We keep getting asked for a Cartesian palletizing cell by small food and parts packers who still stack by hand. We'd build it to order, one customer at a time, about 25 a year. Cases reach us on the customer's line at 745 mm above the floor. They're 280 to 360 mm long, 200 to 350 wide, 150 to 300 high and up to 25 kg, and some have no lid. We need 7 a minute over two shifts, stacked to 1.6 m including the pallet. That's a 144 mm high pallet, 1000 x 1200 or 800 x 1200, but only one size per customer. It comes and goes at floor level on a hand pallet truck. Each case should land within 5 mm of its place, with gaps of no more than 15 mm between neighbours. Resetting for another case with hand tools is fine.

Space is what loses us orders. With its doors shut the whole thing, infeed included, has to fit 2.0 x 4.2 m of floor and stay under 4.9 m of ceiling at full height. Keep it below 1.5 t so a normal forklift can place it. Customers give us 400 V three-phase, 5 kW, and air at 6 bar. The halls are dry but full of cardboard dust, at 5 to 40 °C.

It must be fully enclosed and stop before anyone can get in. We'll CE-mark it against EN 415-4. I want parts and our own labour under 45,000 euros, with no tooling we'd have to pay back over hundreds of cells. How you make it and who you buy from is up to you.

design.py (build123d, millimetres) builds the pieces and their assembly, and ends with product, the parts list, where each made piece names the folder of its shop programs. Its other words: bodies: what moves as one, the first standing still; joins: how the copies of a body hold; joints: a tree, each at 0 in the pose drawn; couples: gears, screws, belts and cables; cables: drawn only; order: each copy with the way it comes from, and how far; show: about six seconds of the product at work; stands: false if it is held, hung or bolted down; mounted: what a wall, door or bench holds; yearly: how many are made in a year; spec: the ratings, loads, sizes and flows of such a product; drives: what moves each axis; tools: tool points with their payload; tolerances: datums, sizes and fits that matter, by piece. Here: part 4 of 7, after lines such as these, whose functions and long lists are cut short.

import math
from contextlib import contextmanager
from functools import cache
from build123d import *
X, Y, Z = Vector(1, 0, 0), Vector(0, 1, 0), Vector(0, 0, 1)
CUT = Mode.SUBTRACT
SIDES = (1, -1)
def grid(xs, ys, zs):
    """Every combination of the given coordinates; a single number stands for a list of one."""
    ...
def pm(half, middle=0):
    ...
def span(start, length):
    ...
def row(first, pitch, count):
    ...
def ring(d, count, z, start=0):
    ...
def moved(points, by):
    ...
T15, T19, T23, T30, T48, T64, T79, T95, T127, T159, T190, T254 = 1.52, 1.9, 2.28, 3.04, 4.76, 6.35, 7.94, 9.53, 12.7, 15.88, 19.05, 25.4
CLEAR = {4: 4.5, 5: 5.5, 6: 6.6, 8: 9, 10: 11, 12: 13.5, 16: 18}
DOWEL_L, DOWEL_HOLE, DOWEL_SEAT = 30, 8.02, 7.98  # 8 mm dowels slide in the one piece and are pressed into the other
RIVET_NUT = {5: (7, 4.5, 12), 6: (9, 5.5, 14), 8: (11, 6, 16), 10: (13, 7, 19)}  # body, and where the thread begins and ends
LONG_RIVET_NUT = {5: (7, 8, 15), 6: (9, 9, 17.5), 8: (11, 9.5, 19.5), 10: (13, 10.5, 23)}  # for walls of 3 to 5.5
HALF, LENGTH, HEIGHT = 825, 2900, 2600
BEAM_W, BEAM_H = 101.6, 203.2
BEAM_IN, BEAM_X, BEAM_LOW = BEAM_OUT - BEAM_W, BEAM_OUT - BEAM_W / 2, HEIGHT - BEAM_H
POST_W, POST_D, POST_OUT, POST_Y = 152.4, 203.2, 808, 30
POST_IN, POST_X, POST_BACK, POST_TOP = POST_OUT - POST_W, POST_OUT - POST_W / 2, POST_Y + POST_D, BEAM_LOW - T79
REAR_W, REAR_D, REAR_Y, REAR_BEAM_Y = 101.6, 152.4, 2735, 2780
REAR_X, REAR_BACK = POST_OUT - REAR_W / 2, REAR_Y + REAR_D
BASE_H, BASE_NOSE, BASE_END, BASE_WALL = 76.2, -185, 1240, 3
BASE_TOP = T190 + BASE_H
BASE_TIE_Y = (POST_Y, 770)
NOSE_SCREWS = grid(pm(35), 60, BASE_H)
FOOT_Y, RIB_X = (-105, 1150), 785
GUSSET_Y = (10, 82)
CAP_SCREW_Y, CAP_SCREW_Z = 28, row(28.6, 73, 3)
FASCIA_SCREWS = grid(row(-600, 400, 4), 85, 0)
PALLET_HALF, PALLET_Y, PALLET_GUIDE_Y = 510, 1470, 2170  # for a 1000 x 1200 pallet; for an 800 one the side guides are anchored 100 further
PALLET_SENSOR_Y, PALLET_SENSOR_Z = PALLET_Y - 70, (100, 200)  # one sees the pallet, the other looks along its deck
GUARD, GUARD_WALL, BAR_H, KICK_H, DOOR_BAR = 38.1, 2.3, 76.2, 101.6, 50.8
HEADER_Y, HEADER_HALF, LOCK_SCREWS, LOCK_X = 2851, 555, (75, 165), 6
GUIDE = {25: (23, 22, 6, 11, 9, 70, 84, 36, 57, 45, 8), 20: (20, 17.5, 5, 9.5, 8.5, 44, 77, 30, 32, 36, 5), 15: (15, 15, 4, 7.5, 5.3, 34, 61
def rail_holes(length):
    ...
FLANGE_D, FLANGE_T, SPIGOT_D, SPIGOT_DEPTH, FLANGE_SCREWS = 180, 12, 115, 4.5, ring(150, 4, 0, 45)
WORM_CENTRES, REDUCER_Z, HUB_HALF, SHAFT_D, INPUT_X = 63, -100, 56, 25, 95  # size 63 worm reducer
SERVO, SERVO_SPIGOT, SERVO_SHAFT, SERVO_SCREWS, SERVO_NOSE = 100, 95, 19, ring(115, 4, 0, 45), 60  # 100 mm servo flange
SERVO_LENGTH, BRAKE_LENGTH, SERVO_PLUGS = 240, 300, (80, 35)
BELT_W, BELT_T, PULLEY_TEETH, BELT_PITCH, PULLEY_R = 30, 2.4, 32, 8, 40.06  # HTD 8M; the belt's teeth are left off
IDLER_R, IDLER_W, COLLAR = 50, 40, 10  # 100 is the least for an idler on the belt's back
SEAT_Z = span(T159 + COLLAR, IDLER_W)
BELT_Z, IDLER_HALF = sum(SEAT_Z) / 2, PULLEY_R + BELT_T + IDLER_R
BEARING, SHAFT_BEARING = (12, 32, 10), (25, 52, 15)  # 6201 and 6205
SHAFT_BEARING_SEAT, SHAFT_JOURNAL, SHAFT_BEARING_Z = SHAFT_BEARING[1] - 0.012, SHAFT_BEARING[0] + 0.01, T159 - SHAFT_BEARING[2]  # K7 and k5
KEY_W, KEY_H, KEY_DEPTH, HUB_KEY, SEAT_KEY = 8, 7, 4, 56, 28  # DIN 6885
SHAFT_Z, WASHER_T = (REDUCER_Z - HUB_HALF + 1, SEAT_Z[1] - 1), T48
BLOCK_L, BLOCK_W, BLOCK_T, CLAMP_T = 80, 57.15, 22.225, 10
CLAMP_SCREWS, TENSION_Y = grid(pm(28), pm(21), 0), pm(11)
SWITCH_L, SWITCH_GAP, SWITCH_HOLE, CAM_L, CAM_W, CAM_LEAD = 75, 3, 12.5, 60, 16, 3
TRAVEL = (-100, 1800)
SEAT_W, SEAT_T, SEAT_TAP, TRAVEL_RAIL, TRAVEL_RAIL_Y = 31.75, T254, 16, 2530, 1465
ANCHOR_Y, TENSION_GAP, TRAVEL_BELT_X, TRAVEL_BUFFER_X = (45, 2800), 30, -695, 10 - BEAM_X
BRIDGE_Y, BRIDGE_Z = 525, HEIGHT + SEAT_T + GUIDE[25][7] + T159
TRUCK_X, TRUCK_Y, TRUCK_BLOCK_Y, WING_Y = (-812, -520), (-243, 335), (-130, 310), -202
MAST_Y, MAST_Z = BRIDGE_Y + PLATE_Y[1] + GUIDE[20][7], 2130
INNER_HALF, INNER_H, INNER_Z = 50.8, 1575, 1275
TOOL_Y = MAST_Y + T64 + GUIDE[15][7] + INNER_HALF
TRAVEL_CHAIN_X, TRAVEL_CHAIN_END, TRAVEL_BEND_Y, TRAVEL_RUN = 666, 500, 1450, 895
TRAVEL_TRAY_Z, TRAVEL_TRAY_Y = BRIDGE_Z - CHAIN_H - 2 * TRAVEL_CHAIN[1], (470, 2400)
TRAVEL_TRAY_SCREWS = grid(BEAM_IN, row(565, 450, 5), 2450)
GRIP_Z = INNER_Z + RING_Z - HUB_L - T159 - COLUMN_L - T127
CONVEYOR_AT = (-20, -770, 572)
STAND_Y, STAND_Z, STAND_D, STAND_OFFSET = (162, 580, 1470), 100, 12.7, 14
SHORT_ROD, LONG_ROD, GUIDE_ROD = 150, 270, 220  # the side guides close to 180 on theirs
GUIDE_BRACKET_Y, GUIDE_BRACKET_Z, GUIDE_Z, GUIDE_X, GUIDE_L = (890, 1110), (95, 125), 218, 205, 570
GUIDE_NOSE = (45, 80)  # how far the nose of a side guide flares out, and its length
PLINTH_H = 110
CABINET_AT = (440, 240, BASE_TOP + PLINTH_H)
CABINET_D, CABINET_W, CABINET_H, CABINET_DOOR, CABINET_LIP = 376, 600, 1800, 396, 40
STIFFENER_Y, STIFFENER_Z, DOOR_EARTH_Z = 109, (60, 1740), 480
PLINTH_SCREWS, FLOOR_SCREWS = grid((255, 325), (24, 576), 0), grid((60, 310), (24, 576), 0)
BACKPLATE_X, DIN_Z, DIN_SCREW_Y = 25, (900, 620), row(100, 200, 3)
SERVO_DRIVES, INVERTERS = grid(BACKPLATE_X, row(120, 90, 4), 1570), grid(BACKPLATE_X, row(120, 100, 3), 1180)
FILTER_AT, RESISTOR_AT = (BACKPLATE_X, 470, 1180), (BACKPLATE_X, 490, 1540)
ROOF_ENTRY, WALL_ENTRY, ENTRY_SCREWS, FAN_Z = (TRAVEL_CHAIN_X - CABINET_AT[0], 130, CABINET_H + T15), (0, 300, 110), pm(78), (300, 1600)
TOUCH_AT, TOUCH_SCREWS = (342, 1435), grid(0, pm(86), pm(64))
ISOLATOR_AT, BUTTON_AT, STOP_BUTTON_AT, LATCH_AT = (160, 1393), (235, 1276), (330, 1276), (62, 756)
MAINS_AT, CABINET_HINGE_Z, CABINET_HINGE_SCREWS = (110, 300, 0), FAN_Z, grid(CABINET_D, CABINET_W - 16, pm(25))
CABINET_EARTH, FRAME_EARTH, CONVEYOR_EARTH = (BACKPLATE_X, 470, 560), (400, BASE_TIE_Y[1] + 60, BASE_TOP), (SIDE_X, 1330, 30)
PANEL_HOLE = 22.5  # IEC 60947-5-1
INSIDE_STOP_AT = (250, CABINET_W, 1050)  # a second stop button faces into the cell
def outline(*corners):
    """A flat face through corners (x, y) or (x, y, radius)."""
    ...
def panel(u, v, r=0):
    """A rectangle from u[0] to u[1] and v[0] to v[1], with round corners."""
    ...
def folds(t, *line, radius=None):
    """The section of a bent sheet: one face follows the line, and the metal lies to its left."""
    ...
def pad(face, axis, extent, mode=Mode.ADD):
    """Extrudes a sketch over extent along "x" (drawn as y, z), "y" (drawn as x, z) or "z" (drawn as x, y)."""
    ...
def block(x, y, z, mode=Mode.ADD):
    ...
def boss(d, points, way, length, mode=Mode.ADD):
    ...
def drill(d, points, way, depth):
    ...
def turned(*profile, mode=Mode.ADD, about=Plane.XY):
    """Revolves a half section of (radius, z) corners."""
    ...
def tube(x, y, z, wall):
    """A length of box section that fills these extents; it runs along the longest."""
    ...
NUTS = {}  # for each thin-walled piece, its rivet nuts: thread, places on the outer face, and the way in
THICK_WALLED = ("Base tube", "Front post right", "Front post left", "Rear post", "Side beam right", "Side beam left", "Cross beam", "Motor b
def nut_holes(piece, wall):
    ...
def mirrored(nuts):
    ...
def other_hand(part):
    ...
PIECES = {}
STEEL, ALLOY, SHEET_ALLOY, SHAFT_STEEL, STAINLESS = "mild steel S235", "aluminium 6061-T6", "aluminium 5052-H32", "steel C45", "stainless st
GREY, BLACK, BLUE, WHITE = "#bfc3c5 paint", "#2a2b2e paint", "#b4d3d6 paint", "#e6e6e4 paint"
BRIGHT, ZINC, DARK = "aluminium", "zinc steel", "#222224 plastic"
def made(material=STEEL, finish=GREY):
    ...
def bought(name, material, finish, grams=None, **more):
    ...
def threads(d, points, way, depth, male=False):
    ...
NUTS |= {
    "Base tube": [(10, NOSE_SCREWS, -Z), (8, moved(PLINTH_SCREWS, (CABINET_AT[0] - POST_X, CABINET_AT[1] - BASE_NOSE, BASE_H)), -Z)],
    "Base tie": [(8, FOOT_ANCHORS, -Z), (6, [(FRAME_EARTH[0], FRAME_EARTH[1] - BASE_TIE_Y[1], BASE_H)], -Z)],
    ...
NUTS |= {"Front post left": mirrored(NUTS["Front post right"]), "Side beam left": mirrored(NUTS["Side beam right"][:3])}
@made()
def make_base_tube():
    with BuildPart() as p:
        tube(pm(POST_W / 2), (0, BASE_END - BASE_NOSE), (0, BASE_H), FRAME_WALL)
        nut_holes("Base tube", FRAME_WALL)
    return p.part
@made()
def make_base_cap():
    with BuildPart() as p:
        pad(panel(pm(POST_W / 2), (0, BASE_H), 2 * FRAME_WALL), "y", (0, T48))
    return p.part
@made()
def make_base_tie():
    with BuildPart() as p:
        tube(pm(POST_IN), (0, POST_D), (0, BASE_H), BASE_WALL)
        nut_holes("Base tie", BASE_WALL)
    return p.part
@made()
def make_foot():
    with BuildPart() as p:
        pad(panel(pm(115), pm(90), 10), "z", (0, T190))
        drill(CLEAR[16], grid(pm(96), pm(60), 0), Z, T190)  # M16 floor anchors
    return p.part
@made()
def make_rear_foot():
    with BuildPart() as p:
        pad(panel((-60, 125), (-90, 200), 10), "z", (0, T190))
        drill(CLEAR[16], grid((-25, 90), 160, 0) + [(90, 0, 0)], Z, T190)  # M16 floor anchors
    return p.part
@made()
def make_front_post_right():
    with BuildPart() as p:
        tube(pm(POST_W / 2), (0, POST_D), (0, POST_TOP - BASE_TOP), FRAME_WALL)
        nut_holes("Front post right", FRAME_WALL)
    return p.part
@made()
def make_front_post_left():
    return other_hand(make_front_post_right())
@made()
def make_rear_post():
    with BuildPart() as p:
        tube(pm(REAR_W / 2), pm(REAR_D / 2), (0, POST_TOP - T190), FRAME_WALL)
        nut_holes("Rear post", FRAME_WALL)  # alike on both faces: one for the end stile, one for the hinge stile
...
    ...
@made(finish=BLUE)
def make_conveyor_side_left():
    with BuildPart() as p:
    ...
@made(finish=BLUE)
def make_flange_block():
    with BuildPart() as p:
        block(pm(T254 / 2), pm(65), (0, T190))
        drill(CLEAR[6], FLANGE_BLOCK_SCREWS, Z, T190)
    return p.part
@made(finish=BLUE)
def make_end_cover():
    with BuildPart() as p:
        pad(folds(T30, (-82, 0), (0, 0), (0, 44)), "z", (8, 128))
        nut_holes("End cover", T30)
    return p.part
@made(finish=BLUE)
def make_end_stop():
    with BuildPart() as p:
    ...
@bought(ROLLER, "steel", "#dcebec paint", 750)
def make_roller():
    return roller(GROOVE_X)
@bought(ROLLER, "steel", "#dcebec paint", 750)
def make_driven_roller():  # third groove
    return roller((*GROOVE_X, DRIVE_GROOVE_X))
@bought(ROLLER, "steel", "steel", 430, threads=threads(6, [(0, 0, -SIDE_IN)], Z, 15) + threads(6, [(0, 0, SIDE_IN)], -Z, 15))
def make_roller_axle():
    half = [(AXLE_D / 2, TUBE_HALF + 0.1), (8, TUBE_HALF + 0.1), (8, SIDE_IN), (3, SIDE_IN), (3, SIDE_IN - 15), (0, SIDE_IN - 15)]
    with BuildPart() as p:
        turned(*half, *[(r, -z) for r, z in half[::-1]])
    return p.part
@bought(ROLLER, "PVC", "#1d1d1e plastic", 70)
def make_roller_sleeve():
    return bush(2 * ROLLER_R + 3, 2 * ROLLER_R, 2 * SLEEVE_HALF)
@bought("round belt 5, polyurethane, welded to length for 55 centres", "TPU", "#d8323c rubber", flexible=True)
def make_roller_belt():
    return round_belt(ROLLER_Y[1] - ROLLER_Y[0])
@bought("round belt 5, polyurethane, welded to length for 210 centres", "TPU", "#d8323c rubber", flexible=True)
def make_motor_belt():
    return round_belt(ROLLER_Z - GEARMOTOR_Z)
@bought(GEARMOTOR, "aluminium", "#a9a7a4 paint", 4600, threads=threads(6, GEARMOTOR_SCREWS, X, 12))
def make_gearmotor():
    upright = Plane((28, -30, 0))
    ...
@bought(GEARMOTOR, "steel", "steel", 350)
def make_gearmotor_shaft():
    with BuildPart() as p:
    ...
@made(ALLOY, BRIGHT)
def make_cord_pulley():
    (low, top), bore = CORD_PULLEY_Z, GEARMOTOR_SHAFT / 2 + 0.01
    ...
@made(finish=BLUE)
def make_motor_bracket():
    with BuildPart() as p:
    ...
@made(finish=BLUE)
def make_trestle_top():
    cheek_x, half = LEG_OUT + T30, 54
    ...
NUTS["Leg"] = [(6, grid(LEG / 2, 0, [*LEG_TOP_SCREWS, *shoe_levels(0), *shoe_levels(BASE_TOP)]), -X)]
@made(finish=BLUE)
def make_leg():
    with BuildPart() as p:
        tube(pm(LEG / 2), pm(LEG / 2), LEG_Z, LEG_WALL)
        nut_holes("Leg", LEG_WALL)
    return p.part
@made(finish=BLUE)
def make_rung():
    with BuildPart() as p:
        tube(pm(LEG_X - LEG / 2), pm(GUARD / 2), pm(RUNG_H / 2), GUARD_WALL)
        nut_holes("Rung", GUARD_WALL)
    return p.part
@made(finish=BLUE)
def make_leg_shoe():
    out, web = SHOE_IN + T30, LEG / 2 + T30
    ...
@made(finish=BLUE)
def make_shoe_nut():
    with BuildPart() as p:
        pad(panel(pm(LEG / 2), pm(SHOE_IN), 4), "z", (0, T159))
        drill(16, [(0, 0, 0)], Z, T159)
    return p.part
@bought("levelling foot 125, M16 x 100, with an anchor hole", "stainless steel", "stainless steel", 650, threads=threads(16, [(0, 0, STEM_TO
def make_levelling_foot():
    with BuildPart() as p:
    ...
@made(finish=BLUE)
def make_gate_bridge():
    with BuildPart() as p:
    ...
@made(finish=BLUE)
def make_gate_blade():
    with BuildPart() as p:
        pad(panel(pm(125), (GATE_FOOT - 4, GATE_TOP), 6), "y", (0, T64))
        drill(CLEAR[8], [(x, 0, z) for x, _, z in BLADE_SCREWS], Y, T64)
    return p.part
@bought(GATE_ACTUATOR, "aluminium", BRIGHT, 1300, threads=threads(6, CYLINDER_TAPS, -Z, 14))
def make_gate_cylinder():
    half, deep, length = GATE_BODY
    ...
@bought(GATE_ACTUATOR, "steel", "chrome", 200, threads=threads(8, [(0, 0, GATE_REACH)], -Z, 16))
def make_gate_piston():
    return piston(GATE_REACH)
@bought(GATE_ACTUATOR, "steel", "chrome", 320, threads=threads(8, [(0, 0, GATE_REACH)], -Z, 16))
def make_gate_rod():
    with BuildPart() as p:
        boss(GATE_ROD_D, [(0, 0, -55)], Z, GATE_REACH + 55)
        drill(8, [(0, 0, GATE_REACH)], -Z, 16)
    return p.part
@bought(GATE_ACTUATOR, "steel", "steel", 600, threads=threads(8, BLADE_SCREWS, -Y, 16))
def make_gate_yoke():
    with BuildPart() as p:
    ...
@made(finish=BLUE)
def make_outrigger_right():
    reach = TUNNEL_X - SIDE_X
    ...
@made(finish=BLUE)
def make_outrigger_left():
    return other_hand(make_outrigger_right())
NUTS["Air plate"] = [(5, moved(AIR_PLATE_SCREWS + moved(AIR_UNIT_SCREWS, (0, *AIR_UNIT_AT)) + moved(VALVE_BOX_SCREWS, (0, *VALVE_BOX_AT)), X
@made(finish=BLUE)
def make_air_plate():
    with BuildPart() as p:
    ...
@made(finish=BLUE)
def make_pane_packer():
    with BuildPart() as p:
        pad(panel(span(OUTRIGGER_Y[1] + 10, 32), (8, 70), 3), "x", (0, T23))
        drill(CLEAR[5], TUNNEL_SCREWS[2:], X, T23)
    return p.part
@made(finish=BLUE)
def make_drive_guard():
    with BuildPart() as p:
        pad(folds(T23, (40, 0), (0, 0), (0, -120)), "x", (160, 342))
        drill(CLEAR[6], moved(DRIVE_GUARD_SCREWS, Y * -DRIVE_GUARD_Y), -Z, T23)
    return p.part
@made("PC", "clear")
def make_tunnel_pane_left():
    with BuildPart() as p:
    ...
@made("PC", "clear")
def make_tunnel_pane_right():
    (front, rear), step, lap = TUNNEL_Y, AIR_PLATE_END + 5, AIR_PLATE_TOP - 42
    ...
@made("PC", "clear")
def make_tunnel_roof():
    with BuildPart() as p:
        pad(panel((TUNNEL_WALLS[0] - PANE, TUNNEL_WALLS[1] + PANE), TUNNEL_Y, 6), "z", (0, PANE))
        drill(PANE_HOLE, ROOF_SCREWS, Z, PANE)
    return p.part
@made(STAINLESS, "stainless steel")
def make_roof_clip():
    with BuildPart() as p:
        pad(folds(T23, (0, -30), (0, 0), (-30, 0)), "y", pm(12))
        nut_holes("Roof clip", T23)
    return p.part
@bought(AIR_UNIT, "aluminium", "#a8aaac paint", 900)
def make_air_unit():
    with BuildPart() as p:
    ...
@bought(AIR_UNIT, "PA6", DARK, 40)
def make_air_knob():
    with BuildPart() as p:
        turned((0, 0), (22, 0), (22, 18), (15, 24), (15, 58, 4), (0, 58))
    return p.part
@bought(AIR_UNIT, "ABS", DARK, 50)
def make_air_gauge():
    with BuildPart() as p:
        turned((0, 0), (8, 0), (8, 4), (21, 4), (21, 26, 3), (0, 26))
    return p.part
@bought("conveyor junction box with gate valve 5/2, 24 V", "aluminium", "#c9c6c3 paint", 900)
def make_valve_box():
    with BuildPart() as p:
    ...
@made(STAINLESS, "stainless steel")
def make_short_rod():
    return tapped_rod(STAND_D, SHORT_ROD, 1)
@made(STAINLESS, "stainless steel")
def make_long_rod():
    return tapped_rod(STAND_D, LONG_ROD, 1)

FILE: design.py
@made(STAINLESS, "stainless steel")
def make_guide_rod():
    return tapped_rod(STAND_D, GUIDE_ROD, 1)


CLAMP_ENDS = ((0, -14, 0), Y), ((0, STAND_OFFSET + 14, 0), -Y)


@bought("cross clamp for two 12.7 rods", "aluminium", "#8f9193 paint", 45, threads=[t for end, way in CLAMP_ENDS for t in threads(5, [end], way, 8)])
def make_cross_clamp():
    with BuildPart() as p:
        pad(panel(pm(15), (-14, STAND_OFFSET + 14), 4), "z", pm(17))
        drill(STAND_D, [(-15, 0, 0)], X, 30)
        drill(STAND_D, [(0, STAND_OFFSET, -17)], Z, 34)
        for end, way in CLAMP_ENDS:
            drill(5, [end], way, 14)
    return p.part


@bought("retro-reflector 50 x 70 on a rod holder", "acrylic", "#dfeef0 plastic", 50)
def make_reflector():
    with BuildPart() as p:
        pad(panel((-14, 22), pm(14), 2), "z", (0, 4))
        pad(panel(pm(28), (-66, 10), 4), "x", (22, 32))
        block((14, 22), pm(14), (-66, 0))
        drill(CLEAR[6], [(0, 0, 0)], Z, 4)
    return p.part


PHOTOCELL_SCREWS = grid(-28, pm(11), 0)


@made(finish=BLUE)
def make_sensor_hood():
    with BuildPart() as p:
        pad(folds(T23, (38, -74), (38, T23), (-38, T23), (-38, -74)), "x", (-48, 30))
        pad(outline((-48, -74), (-48, -12), (-30, -30, 20), (-30, -74)), "y", pm(38), CUT)
        drill(CLEAR[6], [(0, 0, 0)], Z, T23)
        drill(CLEAR[4], PHOTOCELL_SCREWS, Z, T23)
    return p.part


@bought("retro-reflective safety photocell 24 V, type 2", "ABS", DARK, 40, threads=threads(4, PHOTOCELL_SCREWS, -Z, 10))
def make_photocell():
    with BuildPart() as p:
        pad(panel(pm(10, -28), pm(18), 2), "z", (-50, 0))
        drill(4, PHOTOCELL_SCREWS, -Z, 10)
    return p.part


GUIDE_POST = (64, 0, 285)


@bought("guide rail bracket with clamping head for a 12.7 rod", "PA6-GF30", "#2d2e30 plastic", 220, threads=threads(8, [GUIDE_POST], -Z, 61))
def make_guide_bracket():
    with BuildPart() as p:
        pad(outline((0, 76), (84, 76, 60), (84, 186), (44, 186), (44, 143), (0, 143)), "y", pm(24))
        block((8, 84), pm(9), (84, 136), CUT)
        turned((0, -99), (17, -99), (15, 0), (0, 0), about=Plane(GUIDE_POST))
        drill(8, [GUIDE_POST], -Z, GUIDE_POST[2] - GUIDE_Z)
        drill(STAND_D, [(0, 0, GUIDE_Z)], X, 100)
        drill(CLEAR[6], grid(0, 0, GUIDE_BRACKET_Z), X, 8)
    return p.part


@bought("knob screw M8 x 70", "steel", DARK, 50, threads=threads(8, [(0, 0, 0)], Z, 70, True))
def make_knob_screw():
    """Origin at the tip."""
    with BuildPart() as p:
        turned((0, 0), (3.4, 0), (4, 0.6), (4, 70), (8, 70), (8, 74), (22, 76), (22, 88, 4), (0, 88))
    return p.part


GUIDE_MID = 800 + GUIDE_L / 2
GUIDE_RAIL_SCREWS = grid(0, [y - GUIDE_MID for y in GUIDE_BRACKET_Y], 0)


@bought("bead roller side guide 40 x 570 with a flared nose", "acetal (POM)", "#c9c9c6 plastic", 490)
def make_side_guide():
    with BuildPart() as p:
        pad(panel(pm(GUIDE_L / 2), pm(20), 4), "x", (0, 14))
        (out, reach), front = GUIDE_NOSE, -GUIDE_L / 2  # the nose ends level with the beads, so that no case catches on the first
        pad(outline((-5, front + 6), (-5, front, 3), (out - 5, front - reach, 3), (out + 5, front - reach, 3), (12, front + 10)), "z", pm(20))
        for z in (-19, 8):  # alike either way up, so that one rail serves both sides
            boss(13, grid(1, row(-GUIDE_L / 2 + 15, 20, 28), z), Z, 11)
        drill(CLEAR[6], GUIDE_RAIL_SCREWS, X, 14)
        drill(11, moved(GUIDE_RAIL_SCREWS, X * -6), X, 12)
    return p.part


# ================================================================ control cabinet
DOOR_EARTH = (-T15 - GUARD, STIFFENER_Y, DOOR_EARTH_Z)
NUTS |= {"Plinth beam": [(6, moved(FLOOR_SCREWS[::2], Z * PLINTH_H), -Z)], "Door stiffener": [(6, [DOOR_EARTH], X)]}
NUTS["Plinth beam rear"] = mirrored(NUTS["Plinth beam"])


@made(finish="#3a3735 paint")
def make_plinth_beam():
    with BuildPart() as p:
        pad(folds(T30, (44, PLINTH_H), (0, PLINTH_H), (0, 0), (44, 0)), "x", (20, CABINET_DOOR - 4))
        drill(CLEAR[8], PLINTH_SCREWS[::2], Z, T30)
        nut_holes("Plinth beam", T30)
    return p.part


@made(finish="#3a3735 paint")
def make_plinth_beam_rear():
    return other_hand(make_plinth_beam())


@made(finish="#3a3735 paint")
def make_plinth_skirt():
    with BuildPart() as p:
        pad(panel((0, CABINET_W), (0, PLINTH_H)), "x", (0, T30))
    return p.part

@made(finish=WHITE)
def make_cabinet_shell():
    with BuildPart() as p:
        pad(folds(T15, (CABINET_D, CABINET_W - CABINET_LIP), (CABINET_D, CABINET_W), (0, CABINET_W), (0, 0), (CABINET_D, 0), (CABINET_D, CABINET_LIP), radius=T30), "z", (T15, CABINET_H))
        pad(panel(pm(60, WALL_ENTRY[1]), pm(15, WALL_ENTRY[2]), 5), "x", (0, T15), CUT)
        drill(CLEAR[5], moved(grid(0, ENTRY_SCREWS, 0), WALL_ENTRY), X, T15)
        pad([panel(pm(62, CABINET_D / 2), pm(62, z), 3) for z in FAN_Z], "y", (CABINET_W - T15, CABINET_W), CUT)
        drill(PANEL_HOLE, [INSIDE_STOP_AT], -Y, T15)
        for z in CABINET_HINGE_Z:
            drill(CLEAR[5], moved(CABINET_HINGE_SCREWS, Z * z), -X, T15)
    return p.part


@made(finish=WHITE)
def make_cabinet_floor():
    with BuildPart() as p:
        pad(panel((0, CABINET_D), (0, CABINET_W), T15 + T30), "z", (0, T15))
        drill(CLEAR[6], FLOOR_SCREWS, Z, T15)
        drill(25.5, [MAINS_AT], Z, T15)
    return p.part


@made(finish=WHITE)
def make_cabinet_roof():
    with BuildPart() as p:
        pad(panel((0, CABINET_D), (0, CABINET_W), T15 + T30), "z", (0, T15))
        pad(panel(pm(60, ROOF_ENTRY[0]), pm(15, ROOF_ENTRY[1]), 5), "z", (0, T15), CUT)
        drill(CLEAR[5], moved(grid(ENTRY_SCREWS, 0, 0), (*ROOF_ENTRY[:2], 0)), Z, T15)
    return p.part


@made(finish=WHITE)
def make_cabinet_sill():
    """With the shell's two lips, the sills make a closed land for the door's seal."""
    with BuildPart() as p:
        pad(panel((CABINET_LIP, CABINET_W - CABINET_LIP), (0, CABINET_LIP)), "x", (-T15, 0))
    return p.part


def tab_screws(height):
    return grid(0, 0, pm(height / 2 + 8))


DRIVE_SIZE, INVERTER_SIZE, FILTER_SIZE, RESISTOR_SIZE = (200, 66, 190), (140, 72, 150), (90, 60, 220), (45, 60, 240)  # deep, wide, high
ISOLATOR_SIZE, ISOLATOR_SEAT = (80, 64, 80), (BACKPLATE_X, *ISOLATOR_AT)
DIN_SCREWS = grid(BACKPLATE_X, DIN_SCREW_Y, DIN_Z)
BACKPLATE_SCREWS = [s for places, size in ((SERVO_DRIVES, DRIVE_SIZE), (INVERTERS, INVERTER_SIZE), ([FILTER_AT], FILTER_SIZE), ([RESISTOR_AT], RESISTOR_SIZE),
                                            ([ISOLATOR_SEAT], ISOLATOR_SIZE)) for place in places for s in moved(tab_screws(size[2]), place)]
NUTS["Backplate"] = [(5, BACKPLATE_SCREWS + DIN_SCREWS, -X), (6, [CABINET_EARTH], -X)]


@made("galvanised steel DX51D", ZINC)
def make_backplate():
    with BuildPart() as p:
        pad(folds(T23, (T15, 45), (BACKPLATE_X, 45), (BACKPLATE_X, CABINET_W - 45), (T15, CABINET_W - 45)), "z", (520, 1700))
        nut_holes("Backplate", T23)
    return p.part


def door_holes():
    return {CLEAR[4]: moved(TOUCH_SCREWS, (0, *TOUCH_AT)), CLEAR[5]: moved(grid(0, pm(18), 0), (0, *ISOLATOR_AT)) + moved(grid(0, 0, pm(45)), (0, *LATCH_AT)),
            PANEL_HOLE: [(0, *p) for p in (BUTTON_AT, STOP_BUTTON_AT, ISOLATOR_AT, LATCH_AT)]}


DOOR_DEPTH, SEAL_W, SEAL_T, SEAL_BAR, SEAL_WALL, SEAL_EDGE = 16, 12, 8, 12.7, 1.2, 32
SEAL_HALF = (CABINET_W / 2 - SEAL_EDGE, CABINET_H / 2 - SEAL_EDGE)
CABINET_PIN = (CABINET_DOOR - T15 - 5, CABINET_W - 8.5)


@made(finish=WHITE)
def make_cabinet_door():
    """The outer face is x = 0."""
    left, right, low, top = 2, CABINET_W - 2, 2, CABINET_H - 2
    with BuildPart() as p:
        pad(folds(T15, (-DOOR_DEPTH, left), (0, left), (0, right), (-DOOR_DEPTH, right), radius=T30), "z", (low + 5, top - 5))
        pad(folds(T15, (-DOOR_DEPTH, low), (0, low), (0, top), (-DOOR_DEPTH, top), radius=T30), "y", (left + 5, right - 5))
        pad(panel(pm(75, TOUCH_AT[0]), pm(54, TOUCH_AT[1]), 3), "x", (-T15, 0), CUT)
        pad([panel((right - 5, right), pm(37, z)) for z in CABINET_HINGE_Z], "x", (-DOOR_DEPTH, 0), CUT)
        for d, holes in door_holes().items():
            drill(d, holes, -X, T15)
    return p.part


@made(finish=WHITE)
def make_door_stiffener():
    """It lets one lock hold the whole door against its seal."""
    with BuildPart() as p:
        tube(span(-T15 - GUARD, GUARD), pm(GUARD / 2, STIFFENER_Y), STIFFENER_Z, GUARD_WALL)
        nut_holes("Door stiffener", GUARD_WALL)
    return p.part


CABINET_HINGE, HINGE_FOOT_T = "concealed cabinet hinge with a weld-on leaf and a screw-on foot", 6
HINGE_FOOT_TAPS = moved(CABINET_HINGE_SCREWS, -Vector(CABINET_PIN))


@bought(CABINET_HINGE, "steel", ZINC, 60, threads=threads(5, HINGE_FOOT_TAPS, X, HINGE_FOOT_T))
def make_cabinet_hinge_pin():
    with BuildPart() as p:
        turned((0, -30), (2, -30), (2, -10), (4.5, -10), (4.5, 10), (2, 10), (2, 30), (0, 30))
        block((CABINET_D - CABINET_PIN[0], 0), (-4.5, 0), pm(10))
        block(span(CABINET_D - CABINET_PIN[0], HINGE_FOOT_T), (-14, -1), pm(35))
        drill(5, HINGE_FOOT_TAPS, X, HINGE_FOOT_T)
    return p.part


@bought(CABINET_HINGE, "steel", ZINC, 45)
def make_cabinet_hinge_leaf():
    with BuildPart() as p:
        block((2, 5), (-15, 0), pm(35))
        boss(9, [(0, 0, -35)], Z, 70)
        block(pm(5), pm(5.5), pm(10.1), CUT)
        drill(4.1, [(0, 0, -35)], Z, 70)
    return p.part


@made(finish=WHITE)
def make_seal_stile():
    with BuildPart() as p:
        tube((-SEAL_BAR, 0), pm(SEAL_BAR / 2), pm(SEAL_HALF[1] + SEAL_BAR / 2), SEAL_WALL)
    return p.part


@made(finish=WHITE)
def make_seal_rail():
    with BuildPart() as p:
        tube((-SEAL_BAR, 0), pm(SEAL_HALF[0] - SEAL_BAR / 2), pm(SEAL_BAR / 2), SEAL_WALL)
    return p.part


@bought("self-adhesive soft polyurethane foam strip 12 x 8, 5 kPa at 30%, 4.6 m", "foam", "black rubber", 40)
def make_door_seal():
    """At its free thickness; the shut door squeezes it by 28%."""
    with BuildPart() as p:
        for side, mode in ((1, Mode.ADD), (-1, CUT)):
            pad(panel(*[pm(half + side * SEAL_W / 2) for half in SEAL_HALF]), "x", (-SEAL_T, 0), mode)
    return p.part


TOUCH_PANEL = "7 inch touch panel 24 V"


@bought(TOUCH_PANEL, "ABS", "#fafafa plastic", 700, threads=threads(4, TOUCH_SCREWS, X, 7))
def make_touch_panel():
    with BuildPart() as p:
        pad(panel(pm(98), pm(76), 8), "x", (0, 9))
        pad(panel(pm(74), pm(53), 3), "x", (-38, 0))
        block((7, 9), pm(76), pm(48), CUT)
        drill(4, TOUCH_SCREWS, X, 7)
    return p.part


@bought(TOUCH_PANEL, "glass", "#8d9a9c plastic", 90)
def make_touch_screen():
    with BuildPart() as p:
        block((7, 8), pm(76), pm(48))
    return p.part


@bought("door handle of the main isolator, lockable", "PA6", DARK, 120, threads=threads(5, grid(0, pm(18), 0), X, 10))
def make_isolator_handle():
    with BuildPart() as p:
        pad(panel(pm(33), pm(33), 6), "x", (0, 14))
        boss(54, [(14, 0, 0)], X, 10)
        pad(panel(pm(8), pm(32), 6), "x", (24, 48))
        drill(5, grid(0, pm(18), 0), X, 10)
        block((0, 12), pm(3.5), pm(3.5), CUT)
    return p.part


CABINET_LOCK, CAM_X = "quarter-turn cabinet lock in a long escutcheon", CABINET_D - T15 - CABINET_DOOR


@bought(CABINET_LOCK, "zinc", DARK, 45, threads=threads(6, [(CAM_X - 3.8, 0, 0)], X, 14))
def make_latch_spindle():
    with BuildPart() as p:
        turned((0, CAM_X), (6, CAM_X), (6, 12), (9, 12), (9, 17), (6, 17), (6, 19), (0, 19), about=Plane.YZ)
        block((CAM_X - 3.8, CAM_X), pm(4), pm(4))
        drill(6, [(CAM_X - 3.8, 0, 0)], X, 14)
    return p.part


@bought("cam for a quarter-turn lock, 50 long, with a ramp that pulls up 3", "steel", ZINC)
def make_latch_cam():
    with BuildPart() as p:
        pad(panel(pm(9), (-20, 10), 4), "x", (CAM_X - 4, CAM_X))
        pad(outline((CAM_X, 9), (CAM_X, -3), (CAM_X - 3, -19), (CAM_X - 7, -19), (CAM_X - 4, -3), (CAM_X - 4, 9)), "z", (-50, -15))
        block((CAM_X - 4, CAM_X), pm(4.05), pm(4.05), CUT)
    return p.part


@bought(CABINET_LOCK, "PA6", DARK, 110, threads=threads(5, grid(0, 0, pm(45)), X, 10))
def make_cabinet_latch():
    with BuildPart() as p:
        pad(outline((0, -65), (12, -62), (24, 0, 150), (12, 62), (0, 65)), "y", pm(16))
        drill(5, grid(0, 0, pm(45)), X, 10)
        turned((0, 0), (6.05, 0), (6.05, 11.9), (9.1, 11.9), (9.1, 17.1), (6.05, 17.1), (6.05, 25), (0, 25), about=Plane.YZ, mode=CUT)
    return p.part


BUTTON_THREAD = threads(22, [(0, 0, 0)], -Z, 20, True)


@bought("reset push button 22 mm, 1 NO", "PA6", DARK, 35, threads=BUTTON_THREAD)
def make_reset_button():
    with BuildPart() as p:
        turned((0, -20), (11, -20), (11, 0), (18, 0), (18, 10, 2), (12, 10), (12, 14, 2), (0, 14))
    return p.part


@bought("emergency stop button 22 mm, 2 NC, turn to release", "PA6", "#e0281e plastic", 60, threads=BUTTON_THREAD)
def make_stop_button():
    with BuildPart() as p:
        turned((0, -20), (11, -20), (11, 0), (15, 0), (15, 26), (24, 28), (24, 48, 12), (0, 52))
    return p.part


@bought("emergency stop collar 75", "ABS", "#e8e020 plastic", 12)
def make_stop_collar():
    return bush(75, PANEL_HOLE, 3)


@bought("ring nut M22 x 1.5 with contact blocks", "PA6", DARK, 25, threads=threads(22, [(0, 0, 0)], Z, 12))
def make_button_nut():
    return bush(31, 22, 12)


@bought("cable gland M25 for 13 mm cable", "PA6", DARK, 25, threads=threads(25, [(0, 0, 0)], -Z, 9, True))
def make_mains_gland():
    with BuildPart() as p:
        turned((6.6, -9), (12.5, -9), (12.5, 0), (15, 0), (15, 28, 5), (6.6, 28))
        hexagon(33, (0, 6))
        drill(13.2, [(0, 0, 0)], Z, 6)
    return p.part


@bought("lock nut M25 x 1.5", "PA6", DARK, 5, threads=threads(25, [(0, 0, 0)], Z, 6))
def make_gland_nut():
    with BuildPart() as p:
        hexagon(32, (0, 6))
        drill(25, [(0, 0, 0)], Z, 6)
    return p.part


@bought("cable entry frame with split grommets", "PA6", DARK, 90, threads=threads(5, grid(ENTRY_SCREWS, 0, 0), Z, 12))
def make_cable_entry():  # the grommets that fill the window and grip the cables are left off
    with BuildPart() as p:
        pad(panel(pm(88), pm(26), 6), "z", (0, 12))
        pad(panel(pm(58), pm(13), 5), "z", (0, 12), CUT)
        drill(5, grid(ENTRY_SCREWS, 0, 0), Z, 12)
    return p.part


def vent(depth):
    with BuildPart() as p:
        pad(panel(pm(75), pm(75), 5), "z", (0, 6))
        pad(panel(pm(61.7), pm(61.7), 3), "z", (-depth, 0))
        pad(outline((-62.5, -T15), (62.5, -T15), (61.5, -T15 - 4), (-61.5, -T15 - 4)), "y", pm(20))  # catches
        pad([panel(pm(54), span(y, 7)) for y in row(-52, 14, 8)], "z", (-depth, 6), CUT)
    return p.part


@bought("clip-in filter fan 24 V 6 W", "ABS", "#d8d8d5 plastic", 450)
def make_filter_fan():
    return vent(60)


@bought("clip-in exit filter", "ABS", "#d8d8d5 plastic", 150)
def make_exit_filter():
    return vent(18)


def book_unit(deep, wide, high):
    with BuildPart() as p:
        block((0, deep), pm(wide / 2), pm(high / 2))
        block((0, 3), pm(wide / 2), pm(high / 2 + 16))
        block((deep, deep + 10), pm(wide / 4), (-high / 2 + 10, 0))  # plugs
        drill(CLEAR[5], tab_screws(high), X, 3)
    return p.part


@bought("servo drive 400 V, 6 A, 18 A peak, with safe stop, safely limited speed and position, and safe brake output", "aluminium", "#3b3e42 paint", 2100)
def make_servo_drive():
    return book_unit(*DRIVE_SIZE)


@bought("frequency inverter 400 V 0.37 kW with safe torque off", "ABS", "#5a5e63 plastic", 1000)
def make_inverter():
    return book_unit(*INVERTER_SIZE)


@bought("three-phase mains filter 400 V 16 A", "steel", ZINC, 1100)
def make_mains_filter():
    return book_unit(*FILTER_SIZE)


@bought("braking resistor 75 ohm 400 W with thermal switch", "aluminium", BRIGHT, 900)
def make_braking_resistor():
    return book_unit(*RESISTOR_SIZE)


@bought("top-hat rail EN 60715, 35 x 7.5 x 480", "steel", ZINC)
def make_din_rail():
    with BuildPart() as p:
        pad(outline((0, -13.5), (6.5, -13.5), (6.5, -17.5), (7.5, -17.5), (7.5, -12.5), (1, -12.5), (1, 12.5), (7.5, 12.5), (7.5, 17.5), (6.5, 17.5), (6.5, 13.5), (0, 13.5)), "y", pm(240))
        drill(CLEAR[5], grid(0, [y - CABINET_W / 2 for y in DIN_SCREW_Y], 0), X, 1)
    return p.part


def rail_unit(deep, wide, high):
    """It clips over the lips of a top-hat rail."""
    with BuildPart() as p:
        block((4, deep * 0.7), pm(wide / 2), pm(high / 2))
        block((deep * 0.7, deep), pm(wide / 2), pm(high / 4))
        block((6.5, 7.5), pm(wide / 2), pm(17.5), CUT)
        block((4, 6.5), pm(wide / 2), pm(16.8), CUT)
    return p.part


@bought("motion PLC 24 V with 32 inputs and 16 outputs", "ABS", "#454a50 plastic", 700)
def make_plc():
    return rail_unit(90, 180, 100)


@bought("power supply 400 V to 24 V 10 A", "aluminium", BRIGHT, 1000)
def make_power_supply():
    return rail_unit(125, 65, 125)


@bought("configurable two-channel safety relay 24 V with delayed outputs", "ABS", "#e3c417 plastic", 250)
def make_safety_relay():
    return rail_unit(115, 45, 100)


@bought("contactor 400 V 25 A, coil 24 V", "PBT-GF30", "#6c7075 plastic", 420)
def make_contactor():
    return rail_unit(95, 45, 85)


@bought("circuit breaker 3-pole 400 V 16 A, curve C", "PBT-GF30", "#dededb plastic", 330)
def make_breaker():
    return rail_unit(75, 54, 85)


@bought("circuit breaker 3-pole 400 V 6 A, curve C", "PBT-GF30", "#dededb plastic", 330)
def make_branch_breaker():
    return rail_unit(75, 54, 85)


@bought("electronic fuse module 24 V, eight channels of 1 to 4 A", "PA6", "#9da0a3 plastic", 160)
def make_fuse_module():
    return rail_unit(100, 36, 90)


@bought("main isolator 3-pole 32 A with door shaft", "PBT-GF30", "#6c7075 plastic", 380)
def make_isolator():
    with BuildPart() as p:
        add(book_unit(*ISOLATOR_SIZE))
        block((0, CABINET_DOOR - BACKPLATE_X + 8), pm(3), pm(3))
    return p.part


@bought("terminal strip 30 x 2.5 mm2 with earth terminals", "PA6", "#9da0a3 plastic", 300)
def make_terminal_strip():
    return rail_unit(50, 160, 60)


def rivet_nut(d, body, thread, length):
    """Its head lies flush with the wall; the bulge that setting raises behind the wall is left off"""
    with BuildPart() as p:
        turned((d / 2 + 0.3, 0), (body / 2, 0), (body / 2, length - 0.5), (body / 2 - 0.5, length), (d / 2, length), (d / 2, thread), (d / 2 + 0.3, thread))
    return p.part


@cache
def make_rivet_nut(d):
    return rivet_nut(d, *RIVET_NUT[d])


@cache
def make_long_rivet_nut(d):
    return rivet_nut(d, *LONG_RIVET_NUT[d])


LUG_T, LUG_END = 2, (24, 0, 4)


@bought("earth ring lug M6, 6 mm2, with serrated lock washer", "copper", ZINC, 4)
def make_earth_lug():
    with BuildPart() as p:
        pad(panel((-6, 12), pm(6), 5), "z", (0, LUG_T))
        boss(7, [LUG_END], -X, 14)
        drill(CLEAR[6], [(0, 0, 0)], Z, LUG_T)
    return p.part


# ================================================================ screws and nuts: the origin is where the head bears
CAP_HEAD = {4: (7, 3), 5: (8.5, 4), 6: (10, 5), 8: (13, 6), 10: (16, 8), 12: (18, 10)}  # head, key
BUTTON_HEAD = {4: (7.6, 2.2, 2.5), 5: (9.5, 2.75, 3), 6: (10.5, 3.3, 4), 8: (14, 4.4, 5)}  # head, height, key
HEX_HEAD = {6: (10, 4), 8: (13, 5.3), 10: (16, 6.4), 12: (18, 7.5)}


def shank(d, length):
    return [(0, -length), (d / 2 - 0.6, -length), (d / 2, 0.6 - length), (d / 2, 0)]


def hexagon(across, extent, mode=Mode.ADD):
    pad(outline(*[c[:2] for c in ring(across / math.cos(math.radians(30)), 6, 0)]), "z", extent, mode)


@cache
def make_cap_screw(d, length):
    head, socket = CAP_HEAD[d]
    with BuildPart() as p:
        turned(*shank(d, length), (head / 2, 0), (head / 2, 0.9 * d), (head / 2 - 0.1 * d, d), (0, d))
        hexagon(socket, (0.45 * d, d), CUT)
    return p.part


@cache
def make_button_screw(d, length):
    head, height, socket = BUTTON_HEAD[d]
    with BuildPart() as p:
        turned(*shank(d, length), (head / 2, 0), (head / 2, 0.15 * height), (0.45 * head, 0.4 * height), (socket * 0.62, height), (0, height))
        hexagon(socket, (0.35 * height, height), CUT)
    return p.part


@cache
def make_hex_bolt(d, length):
    with BuildPart() as p:
        turned(*shank(d, length), (0, 0))
        hexagon(HEX_HEAD[d][0], (0, HEX_HEAD[d][1]))
    return p.part


@cache
def make_pane_screw(d, length):
    with BuildPart() as p:
        turned(*shank(d, length), (10, 0), (10, 2), (7.5, 5.5), (3, 7.5), (0, 7.5))
        hexagon(3, (4.5, 7.5), CUT)
    return p.part


SET_SCREW_L = 12


@bought("ISO4026 M5x12", "steel", "blackened steel")
def make_set_screw():
    with BuildPart() as p:
        turned(*shank(5, SET_SCREW_L), (0, 0))
        hexagon(2.5, (-3, 0), CUT)
    return p.part


NUT = {6: (10, 5.2), 8: (13, 6.8), 16: (24, 14.8)}


def nut(d):
    with BuildPart() as p:
        hexagon(NUT[d][0], (0, NUT[d][1]))
        drill(d, [(0, 0, 0)], Z, NUT[d][1])
    return p.part


@bought("ISO4032 M16", "steel", ZINC)
def make_lock_nut():
    return nut(16)


@bought("ISO4032 M8", "steel", ZINC)
def make_stop_nut():
    return nut(8)


@bought("ISO4032 M6", "steel", ZINC)
def make_jack_nut():
    return nut(6)


# ================================================================ where every copy stands, what it moves with, and the order of assembly
PLACES, BODIES, JOINS, JOINTS, COUPLES, ORDER = {}, {"frame": []}, [], [], [], []
STEPS = [ORDER]
STANDARD = {"Cap screw": "ISO4762", "Button screw": "ISO7380", "Hex bolt": "ISO4017"}


def at(origin, z=Z, x=None):
    return Plane(origin, x_dir=x or (Y if abs(z.X) else X), z_dir=z).location


def heading(datum, way):
    return [round(v, 6) + 0 for v in (Pos(-datum.position) * datum * Pos(way)).position]


def point(datum, p):
    return [round(v, 4) for v in (datum * Pos(*p)).position]


def copy(piece, body, *places):
    first = len(PLACES.setdefault(piece, []))
    PLACES[piece] += places
    names = [f"{piece}-{first + k + 1}" for k in range(len(places))]
    BODIES.setdefault(body, []).extend(names)
    return names


def put(names, way=None, travel=0, **how):
    STEPS[-1].append({"put": names, **({"from": list(way), "travel": travel} if way else {}), **how})


def fit(piece, body, place, way=None, travel=0, **joins):
    """One copy in a step of its own; weld=[...], glue=[...] and so on name what it is joined to."""
    name, = copy(piece, body, place)
    if piece in NUTS:
        with group(f"{name} with its nuts", way, travel):
            put([name])
            for d, points, inward in NUTS[piece]:
                rivet_nuts(d, body, place, points, inward, name, piece in THICK_WALLED)
    else:
        put([name], way, travel)
    JOINS.extend([name, other, kind] for kind, others in joins.items() for other in others)
    return name

def rivet_nuts(d, body, datum, points, inward, host, long):
    piece, walls, (_, start, length) = (f"Long rivet nut M{d}", "3 to 5.5", LONG_RIVET_NUT[d]) if long else (f"Rivet nut M{d}", "0.5 to 3", RIVET_NUT[d])
    PIECES[piece] = {"bought": f"flush-head rivet nut M{d}, grip {walls}", "material": "steel", "finish": ZINC, "threads": threads(d, [(0, 0, start)], Z, length - start)}
    names = copy(piece, body, *[datum * at(p, inward) for p in points])
    put(names, heading(datum, -inward), length + 5)
    JOINS.extend([name, host, "crimp"] for name in names)


def screws(kind, d, length, body, datum, points, way, *aside, out=None):
    """A set of screws whose heads bear at these points and look along way; where they can't be brought straight in, they come out so far and then go aside."""
    piece = f"{kind} M{d}x{length}"
    if kind in STANDARD:
        PIECES[piece] = {"bought": f"{STANDARD[kind]} M{d}x{length}", "finish": ZINC}
    else:
        PIECES[piece] = {"bought": f"dome-head socket screw for panes M{d}x{length}", "material": "stainless steel", "finish": "stainless steel", "threads": threads(d, [(0, 0, 0)], -Z, length, True)}
    names = copy(piece, body, *[datum * at(p, way) for p in points])
    if aside:
        put(names, path=[heading(datum, way * (out or length + (15 if length >= 16 else 5))), *map(list, aside)])
    else:
        put(names, heading(datum, way), length + 5)
    return names


def dowels(body, datum, points, way, seat):
    """Their heads lie at these points and look along way; they are pressed into seat."""
    names = copy("Dowel", body, *[datum * at(p, -way) for p in points])
    put(names, heading(datum, way), DOWEL_L + 2)
    JOINS.extend([name, seat, "press"] for name in names)


def shims(points, way, *way_in):
    put(copy("Shim", "frame", *[at(p, way) for p in points]), *way_in)


@contextmanager
def group(name, way=None, travel=0, **how):
    STEPS.append([])
    yield
    steps = STEPS.pop()
    STEPS[-1].append({"group": name, "steps": steps})
    put(["@" + name], way, travel, **how)


def joint(name, kind, on, where, axis, limits=None, moves=None, **more):
    JOINTS.append({"name": name, "type": kind, "on": on, "moves": moves or name, "at": list(where), "axis": list(axis), **({"range": list(limits)} if limits else {}), **more})


ORIGIN, HALF_TURN = Location(), Rot(0, 0, 180)
BRIDGE, MAST, INNER, GRIPPER = Pos(0, BRIDGE_Y, BRIDGE_Z), Pos(0, MAST_Y, MAST_Z), Pos(0, TOOL_Y, INNER_Z), Pos(0, TOOL_Y, GRIP_Z)
CONVEYOR, CABINET = Pos(*CONVEYOR_AT), Pos(*CABINET_AT)
HAND = {1: "right", -1: "left"}


def facing(side):
    return ORIGIN if side > 0 else HALF_TURN


def limit_cams(body, host, place, limits):
    """place lies on the host under the switch, with x the way that the switch moves."""
    for end, way in zip(limits, (-1, 1)):
        fit("Limit cam", body, place * Pos(end + way * (CAM_LEAD + CAM_L / 2), 0, 0), heading(place, Z), 30, weld=[host])


# ---------------------------------------------------------------- the frame is MIG welded and painted as one
MOUNTED, base_tubes, posts, post_caps, rear_posts, rear_caps, side_beams = [], {}, {}, {}, {}, {}, {}
for side in SIDES:
    base_tubes[side] = tube_copy = fit("Base tube", "frame", Pos(side * POST_X, BASE_NOSE, T190), Z, 200)
    for y, way in ((BASE_NOSE - T48, -Y), (BASE_END, Y)):
        fit("Base cap", "frame", Pos(side * POST_X, y, T190), way, 50, weld=[tube_copy])
    MOUNTED += [fit("Foot", "frame", Pos(side * POST_X, y, 0), X * side, 300, weld=[tube_copy]) for y in FOOT_Y]
for y in BASE_TIE_Y:
    fit("Base tie", "frame", Pos(0, y, T190), Z, 200, weld=base_tubes.values())
for side in SIDES:
    posts[side] = fit(f"Front post {HAND[side]}", "frame", Pos(side * POST_X, POST_Y, BASE_TOP), Z, 200, weld=[base_tubes[side]])
    post_caps[side] = fit("Front post cap", "frame", Pos(side * POST_X, POST_Y, POST_TOP), Z, 50, weld=[posts[side]])
    fit("Foot rib", "frame", Pos(side * (RIB_X + T159 / 2 - 3) - T159 / 2, POST_Y, BASE_TOP), -Y, 250, weld=[posts[side], base_tubes[side]])
    rear_place = Pos(side * REAR_X, REAR_Y + REAR_D / 2, 0)
    MOUNTED.append(foot := fit("Rear foot", "frame", rear_place * (ORIGIN if side > 0 else Pos(0, 0, T190) * Rot(0, 180, 0)), Y, 300))
    rear_posts[side] = fit("Rear post", "frame", rear_place * Pos(0, 0, T190) * facing(side), Z, 200, weld=[foot])
    rear_caps[side] = fit("Rear post cap", "frame", rear_place * Pos(0, 0, POST_TOP), Z, 50, weld=[rear_posts[side]])
    for y in pm(60):
        fit("Rear rib", "frame", rear_place * Pos(side * REAR_W / 2, y, T190) * facing(side), X * side, 150, weld=[rear_posts[side], foot])
    side_beams[side] = fit(f"Side beam {HAND[side]}", "frame", Pos(side * BEAM_X, 0, BEAM_LOW), Z, 300, weld=[post_caps[side], rear_caps[side]])
front_beam = fit("Cross beam", "frame", Pos(0, POST_Y, BEAM_LOW), Z, 300, weld=side_beams.values())
rear_beam = fit("Cross beam", "frame", Pos(0, REAR_BEAM_Y, BEAM_LOW), Z, 300, weld=side_beams.values())
for side in SIDES:
    for y, way in zip(GUSSET_Y, (-Y, Y)):
        fit("Front gusset", "frame", Pos(side * POST_IN, POST_Y + y + T95 / 2, BEAM_LOW) * facing(side), way, 200, weld=[posts[side], front_beam])
        fit("Rear gusset", "frame", Pos(side * (POST_OUT - REAR_W), REAR_BEAM_Y + y + T95 / 2, BEAM_LOW) * facing(side), way, 200, weld=[rear_posts[side], rear_beam])
header = fit("Door header", "frame", Pos(0, HEADER_Y, BEAM_LOW), -Z, 100, weld=[rear_beam])
fit("Rail seat", "frame", Pos(-BEAM_X, TRAVEL_RAIL_Y, HEIGHT), Z, 100, weld=[side_beams[-1]])
anchors = [fit("Belt anchor", "frame", Pos(-BEAM_X, y, HEIGHT), Z, 150, weld=[side_beams[-1]]) for y in ANCHOR_Y]
travel_belt_z = BRIDGE_Z - BELT_Z
for anchor, place in zip(anchors, (Pos(0, ANCHOR_Y[0] + T127, 0), Pos(0, ANCHOR_Y[1], 0) * HALF_TURN)):
    fit("Anchor rib", "frame", Pos(-BEAM_X - 32, 0, HEIGHT) * place, Z, 150, weld=[anchor, side_beams[-1]])
fit("Anchor slide", "frame", Pos(TRAVEL_BELT_X - BELT_T - BLOCK_T - T95 / 2, ANCHOR_Y[1], travel_belt_z) * HALF_TURN, Z, 150, weld=anchors[1:])
limit_cams("frame", side_beams[-1], at((TRUCK_SWITCH[0], BRIDGE_Y + TRUCK_SWITCH[1], HEIGHT), Z, Y), TRAVEL)

for side in SIDES:
    fit("Header plug", "frame", at((side * HEADER_HALF, HEADER_Y, BEAM_LOW - GUARD / 2), X * side), X * side, 16, press=[header])
    screws("Hex bolt", 10, 25, "frame", Pos(side * POST_X, BASE_NOSE, T190), NOSE_SCREWS, Z)  # they only plug spare threads
    for y, end in ((0, -1), (LENGTH, 1)):
        fit("Beam cap", "frame", Pos(side * HALF, y, BEAM_LOW + BEAM_H / 2) * at((0, 0, 0), Z * (-side * end), X * side), X * side, 150)
    screws("Hex bolt", 8, 25, "frame", ORIGIN, grid(side * HALF, (CAP_SCREW_Y, LENGTH - CAP_SCREW_Y), [BEAM_LOW + z for z in CAP_SCREW_Z]), X * side)
fit("Fascia", "frame", Pos(0, 0, BEAM_LOW), -Y, 200)
screws("Button screw", 6, 20, "frame", Pos(0, 0, HEIGHT + T23), FASCIA_SCREWS, Z)
fit("Travel tray", "frame", Pos(TRAVEL_CHAIN_X, TRAVEL_TRAY_Y[0], TRAVEL_TRAY_Z), -X, 200)
screws("Button screw", 6, 20, "frame", Pos(-T23, 0, 0), TRAVEL_TRAY_SCREWS, -X)
for place in (Pos(PALLET_HALF, PALLET_GUIDE_Y, 0), Pos(-PALLET_HALF, PALLET_GUIDE_Y, 0) * HALF_TURN, Pos(0, PALLET_Y, 0) * Rot(0, 0, -90)):
    MOUNTED.append(fit("Pallet guide", "frame", place, Z, 100))


# ---------------------------------------------------------------- sets that several axes share
def guide(piece, size, length, body, place, blocks, block_body, screw, run_on):
    """A rail is screwed down, and its blocks are run on from the end that run_on points to."""
    fit(piece, body, place, heading(place, Z), 60)
    screws("Cap screw", GUIDE[size][2], screw, body, place, grid(rail_holes(length), 0, GUIDE[size][1] - GUIDE[size][4]), Z)
    names = []
    for x in sorted(blocks, key=lambda x: x * run_on):
        names += copy({25: "Large block", 20: "Middle block", 15: "Small block"}[size], block_body, place * Pos(x, 0, 0))
        put(names[-1:], path=[heading(place, X * (run_on * (length / 2 + GUIDE[size][6] / 2 + 2) - x)), heading(place, Z * 60)])
    return names


def idler(piece, name, carrier, place, stack=None):
    """An idler on two ball bearings; place is on the face of the plate, z along the axle."""
    up, down, seat = heading(place, Z), heading(place, -Z), place * Pos(0, 0, COLLAR)
    with group(name, stack or up, 120):
        shell = fit(piece, name, seat)
        for z, way in ((0, down), (IDLER_W - BEARING[2], up)):
            if z:
                fit("Idler sleeve", carrier, seat * Pos(0, 0, BEARING[2]), up, 60)
            rings = copy("Bearing outer ring", name, seat * Pos(0, 0, z)) + copy("Bearing inner ring", carrier, seat * Pos(0, 0, z))
            put(rings, way, 30)
            JOINS.append([rings[0], shell, "press"])
    joint(name, "hinge", carrier, point(seat, (0, 0, 0)), up)
    return shell


def omega_idler(name, carrier, place, axis, belt):
    fit("Idler collar", carrier, place, heading(place, Z), 60)
    shell = idler("Idler", name, carrier, place)
    screws("Cap screw", 12, 65, carrier, place, [(0, 0, COLLAR + IDLER_W)], Z)
    COUPLES.append({"follows": name, "drive": axis, "between": [shell, belt], "friction": True})


def servo_drive(axis, carrier, plate, place, kind, hand, ratio, wheel, turn=0):
    """Worm reducer, servo and shaft are built on the bench and bolted to the plate; bearing and pulley or pinion go on from its other side."""
    output, rotor, up, down, across = f"{axis} shaft", f"{axis} rotor", heading(place, Z), heading(place, -Z), heading(place, X)
    motor, length = place * input_plane(hand).location * Rot(0, 0, turn), SERVO_LENGTH if hand > 0 else BRAKE_LENGTH

    def end_washer(z, way):
        fit("End washer", output, place * at((0, 0, z), way), heading(place, way), 20)
        screws("Hex bolt", 10, 25, output, place * at((0, 0, z), way), [(0, 0, WASHER_T)], Z)

    def shaft_key(piece, z):
        fit(piece, output, place * Pos(SHAFT_D / 2 - KEY_DEPTH, 0, z), across, 20)

    with group(f"{axis} drive", down, 250):
        gears = copy(f"{kind} reducer", carrier, place) + copy(f"{kind} worm wheel", output, place * Pos(0, 0, REDUCER_Z)) + copy(f"{kind} worm", rotor, motor)
        put(gears)
        parts = copy(f"{kind} stator", carrier, motor) + copy(f"{kind} rotor", rotor, motor) + copy(f"{kind} servo flange", carrier, motor)
        for plug, z in zip(("power", "encoder"), SERVO_PLUGS):
            parts += copy(f"{kind} {plug} plug", carrier, motor * Pos(0, SERVO / 2, z - length))
        put(parts, heading(motor, -Z), 80)
        screws("Cap screw", 8, 20, carrier, motor, moved(SERVO_SCREWS, Z * -10), -Z)
        with group(f"{axis} keyed shaft", up, 260):
            shaft = fit("Drive shaft", output, place)
            shaft_key("Hub key", REDUCER_Z)
        end_washer(REDUCER_Z - HUB_HALF, -Z)
    seat = place * Pos(0, 0, SHAFT_BEARING_Z)
    rings = copy("Shaft bearing outer ring", carrier, seat) + copy("Shaft bearing inner ring", output, seat)
    put(rings, up, 80)
    JOINS.extend([[rings[0], plate, "press"], [rings[1], shaft, "press"]])
    for bolts, aside in ((FLANGE_SCREWS[:2], Y), (FLANGE_SCREWS[2:3], -X), (FLANGE_SCREWS[3:], X)):  # tightened once the bearing has centred the reducer
        screws("Hex bolt", 10, 25, carrier, place, moved(bolts, Z * -FLANGE_T), -Z, heading(place, aside * 100), out=26)
    fit("Pulley spacer", output, place * Pos(0, 0, T159), up, 60)
    shaft_key("Seat key", BELT_Z)
    driver = fit(wheel, output, place * Pos(0, 0, BELT_Z), up, 60)
    end_washer(SEAT_Z[1], Z)
    joint(output, "hinge", carrier, point(place, (0, 0, 0)), up)
    joint(rotor, "hinge", carrier, point(motor, (0, 0, 0)), heading(motor, Z))
    COUPLES.append({"follows": rotor, "drive": output, "ratio": ratio, "between": [gears[2], gears[1]], "unit": True})
    return driver, parts[:2], motor * Pos(0, SERVO / 2, -length)


def belt_clamp(body, place, belt):
    fit("Belt clamp", body, place * Pos(0, 0, BELT_T), heading(place, Z), 40, clamp=[belt])
    screws("Cap screw", 6, 25, body, place, moved(CLAMP_SCREWS, Z * (BELT_T + CLAMP_T)), Z)


def buffer(body, place, piece="Buffer"):
    fit(piece, body, place, heading(place, Z), 15)


def limit_switch(body, place, behind, plate, piece="Limit switch"):
    """It passes a plate that lies so far behind its sensing face; two nuts set its gap."""
    fit(piece, body, place, heading(place, Z), SWITCH_L)
    for z, way in ((behind - SWITCH_NUT_T, -Z), (behind + plate, Z)):
        fit("Thin nut", body, place * Pos(0, 0, z), heading(place, way), SWITCH_L)


def earth_lug(place, reach=60, body="frame"):
    fit("Earth lug", body, place, heading(place, Z), reach)
    screws("Hex bolt", 6, 16, body, place, [(0, 0, LUG_T)], Z, heading(place, Z * reach))
    return place


# ---------------------------------------------------------------- pallet sensors
with group("pallet sensors", Z, 100):
    MOUNTED.append(fit("Sensor bracket", "frame", Pos(0, PALLET_SENSOR_Y, 0)))
    for z in PALLET_SENSOR_Z:
        limit_switch("frame", at((0, PALLET_SENSOR_Y + 20, z), -Y), 20, T48, "Pallet sensor")

# ---------------------------------------------------------------- travel axis and bridge
PITCH_R = PULLEY_TEETH * BELT_PITCH / 2 / math.pi
guide("Travel rail", 25, TRAVEL_RAIL, "frame", at((-BEAM_X, TRAVEL_RAIL_Y, HEIGHT + SEAT_T), Z, Y), [BRIDGE_Y + y - TRAVEL_RAIL_Y for y in TRUCK_BLOCK_Y], "bridge", 25, -1)
joint("travel", "slide", "frame", (-BEAM_X, BRIDGE_Y, HEIGHT + SEAT_T), Y, TRAVEL, "bridge")
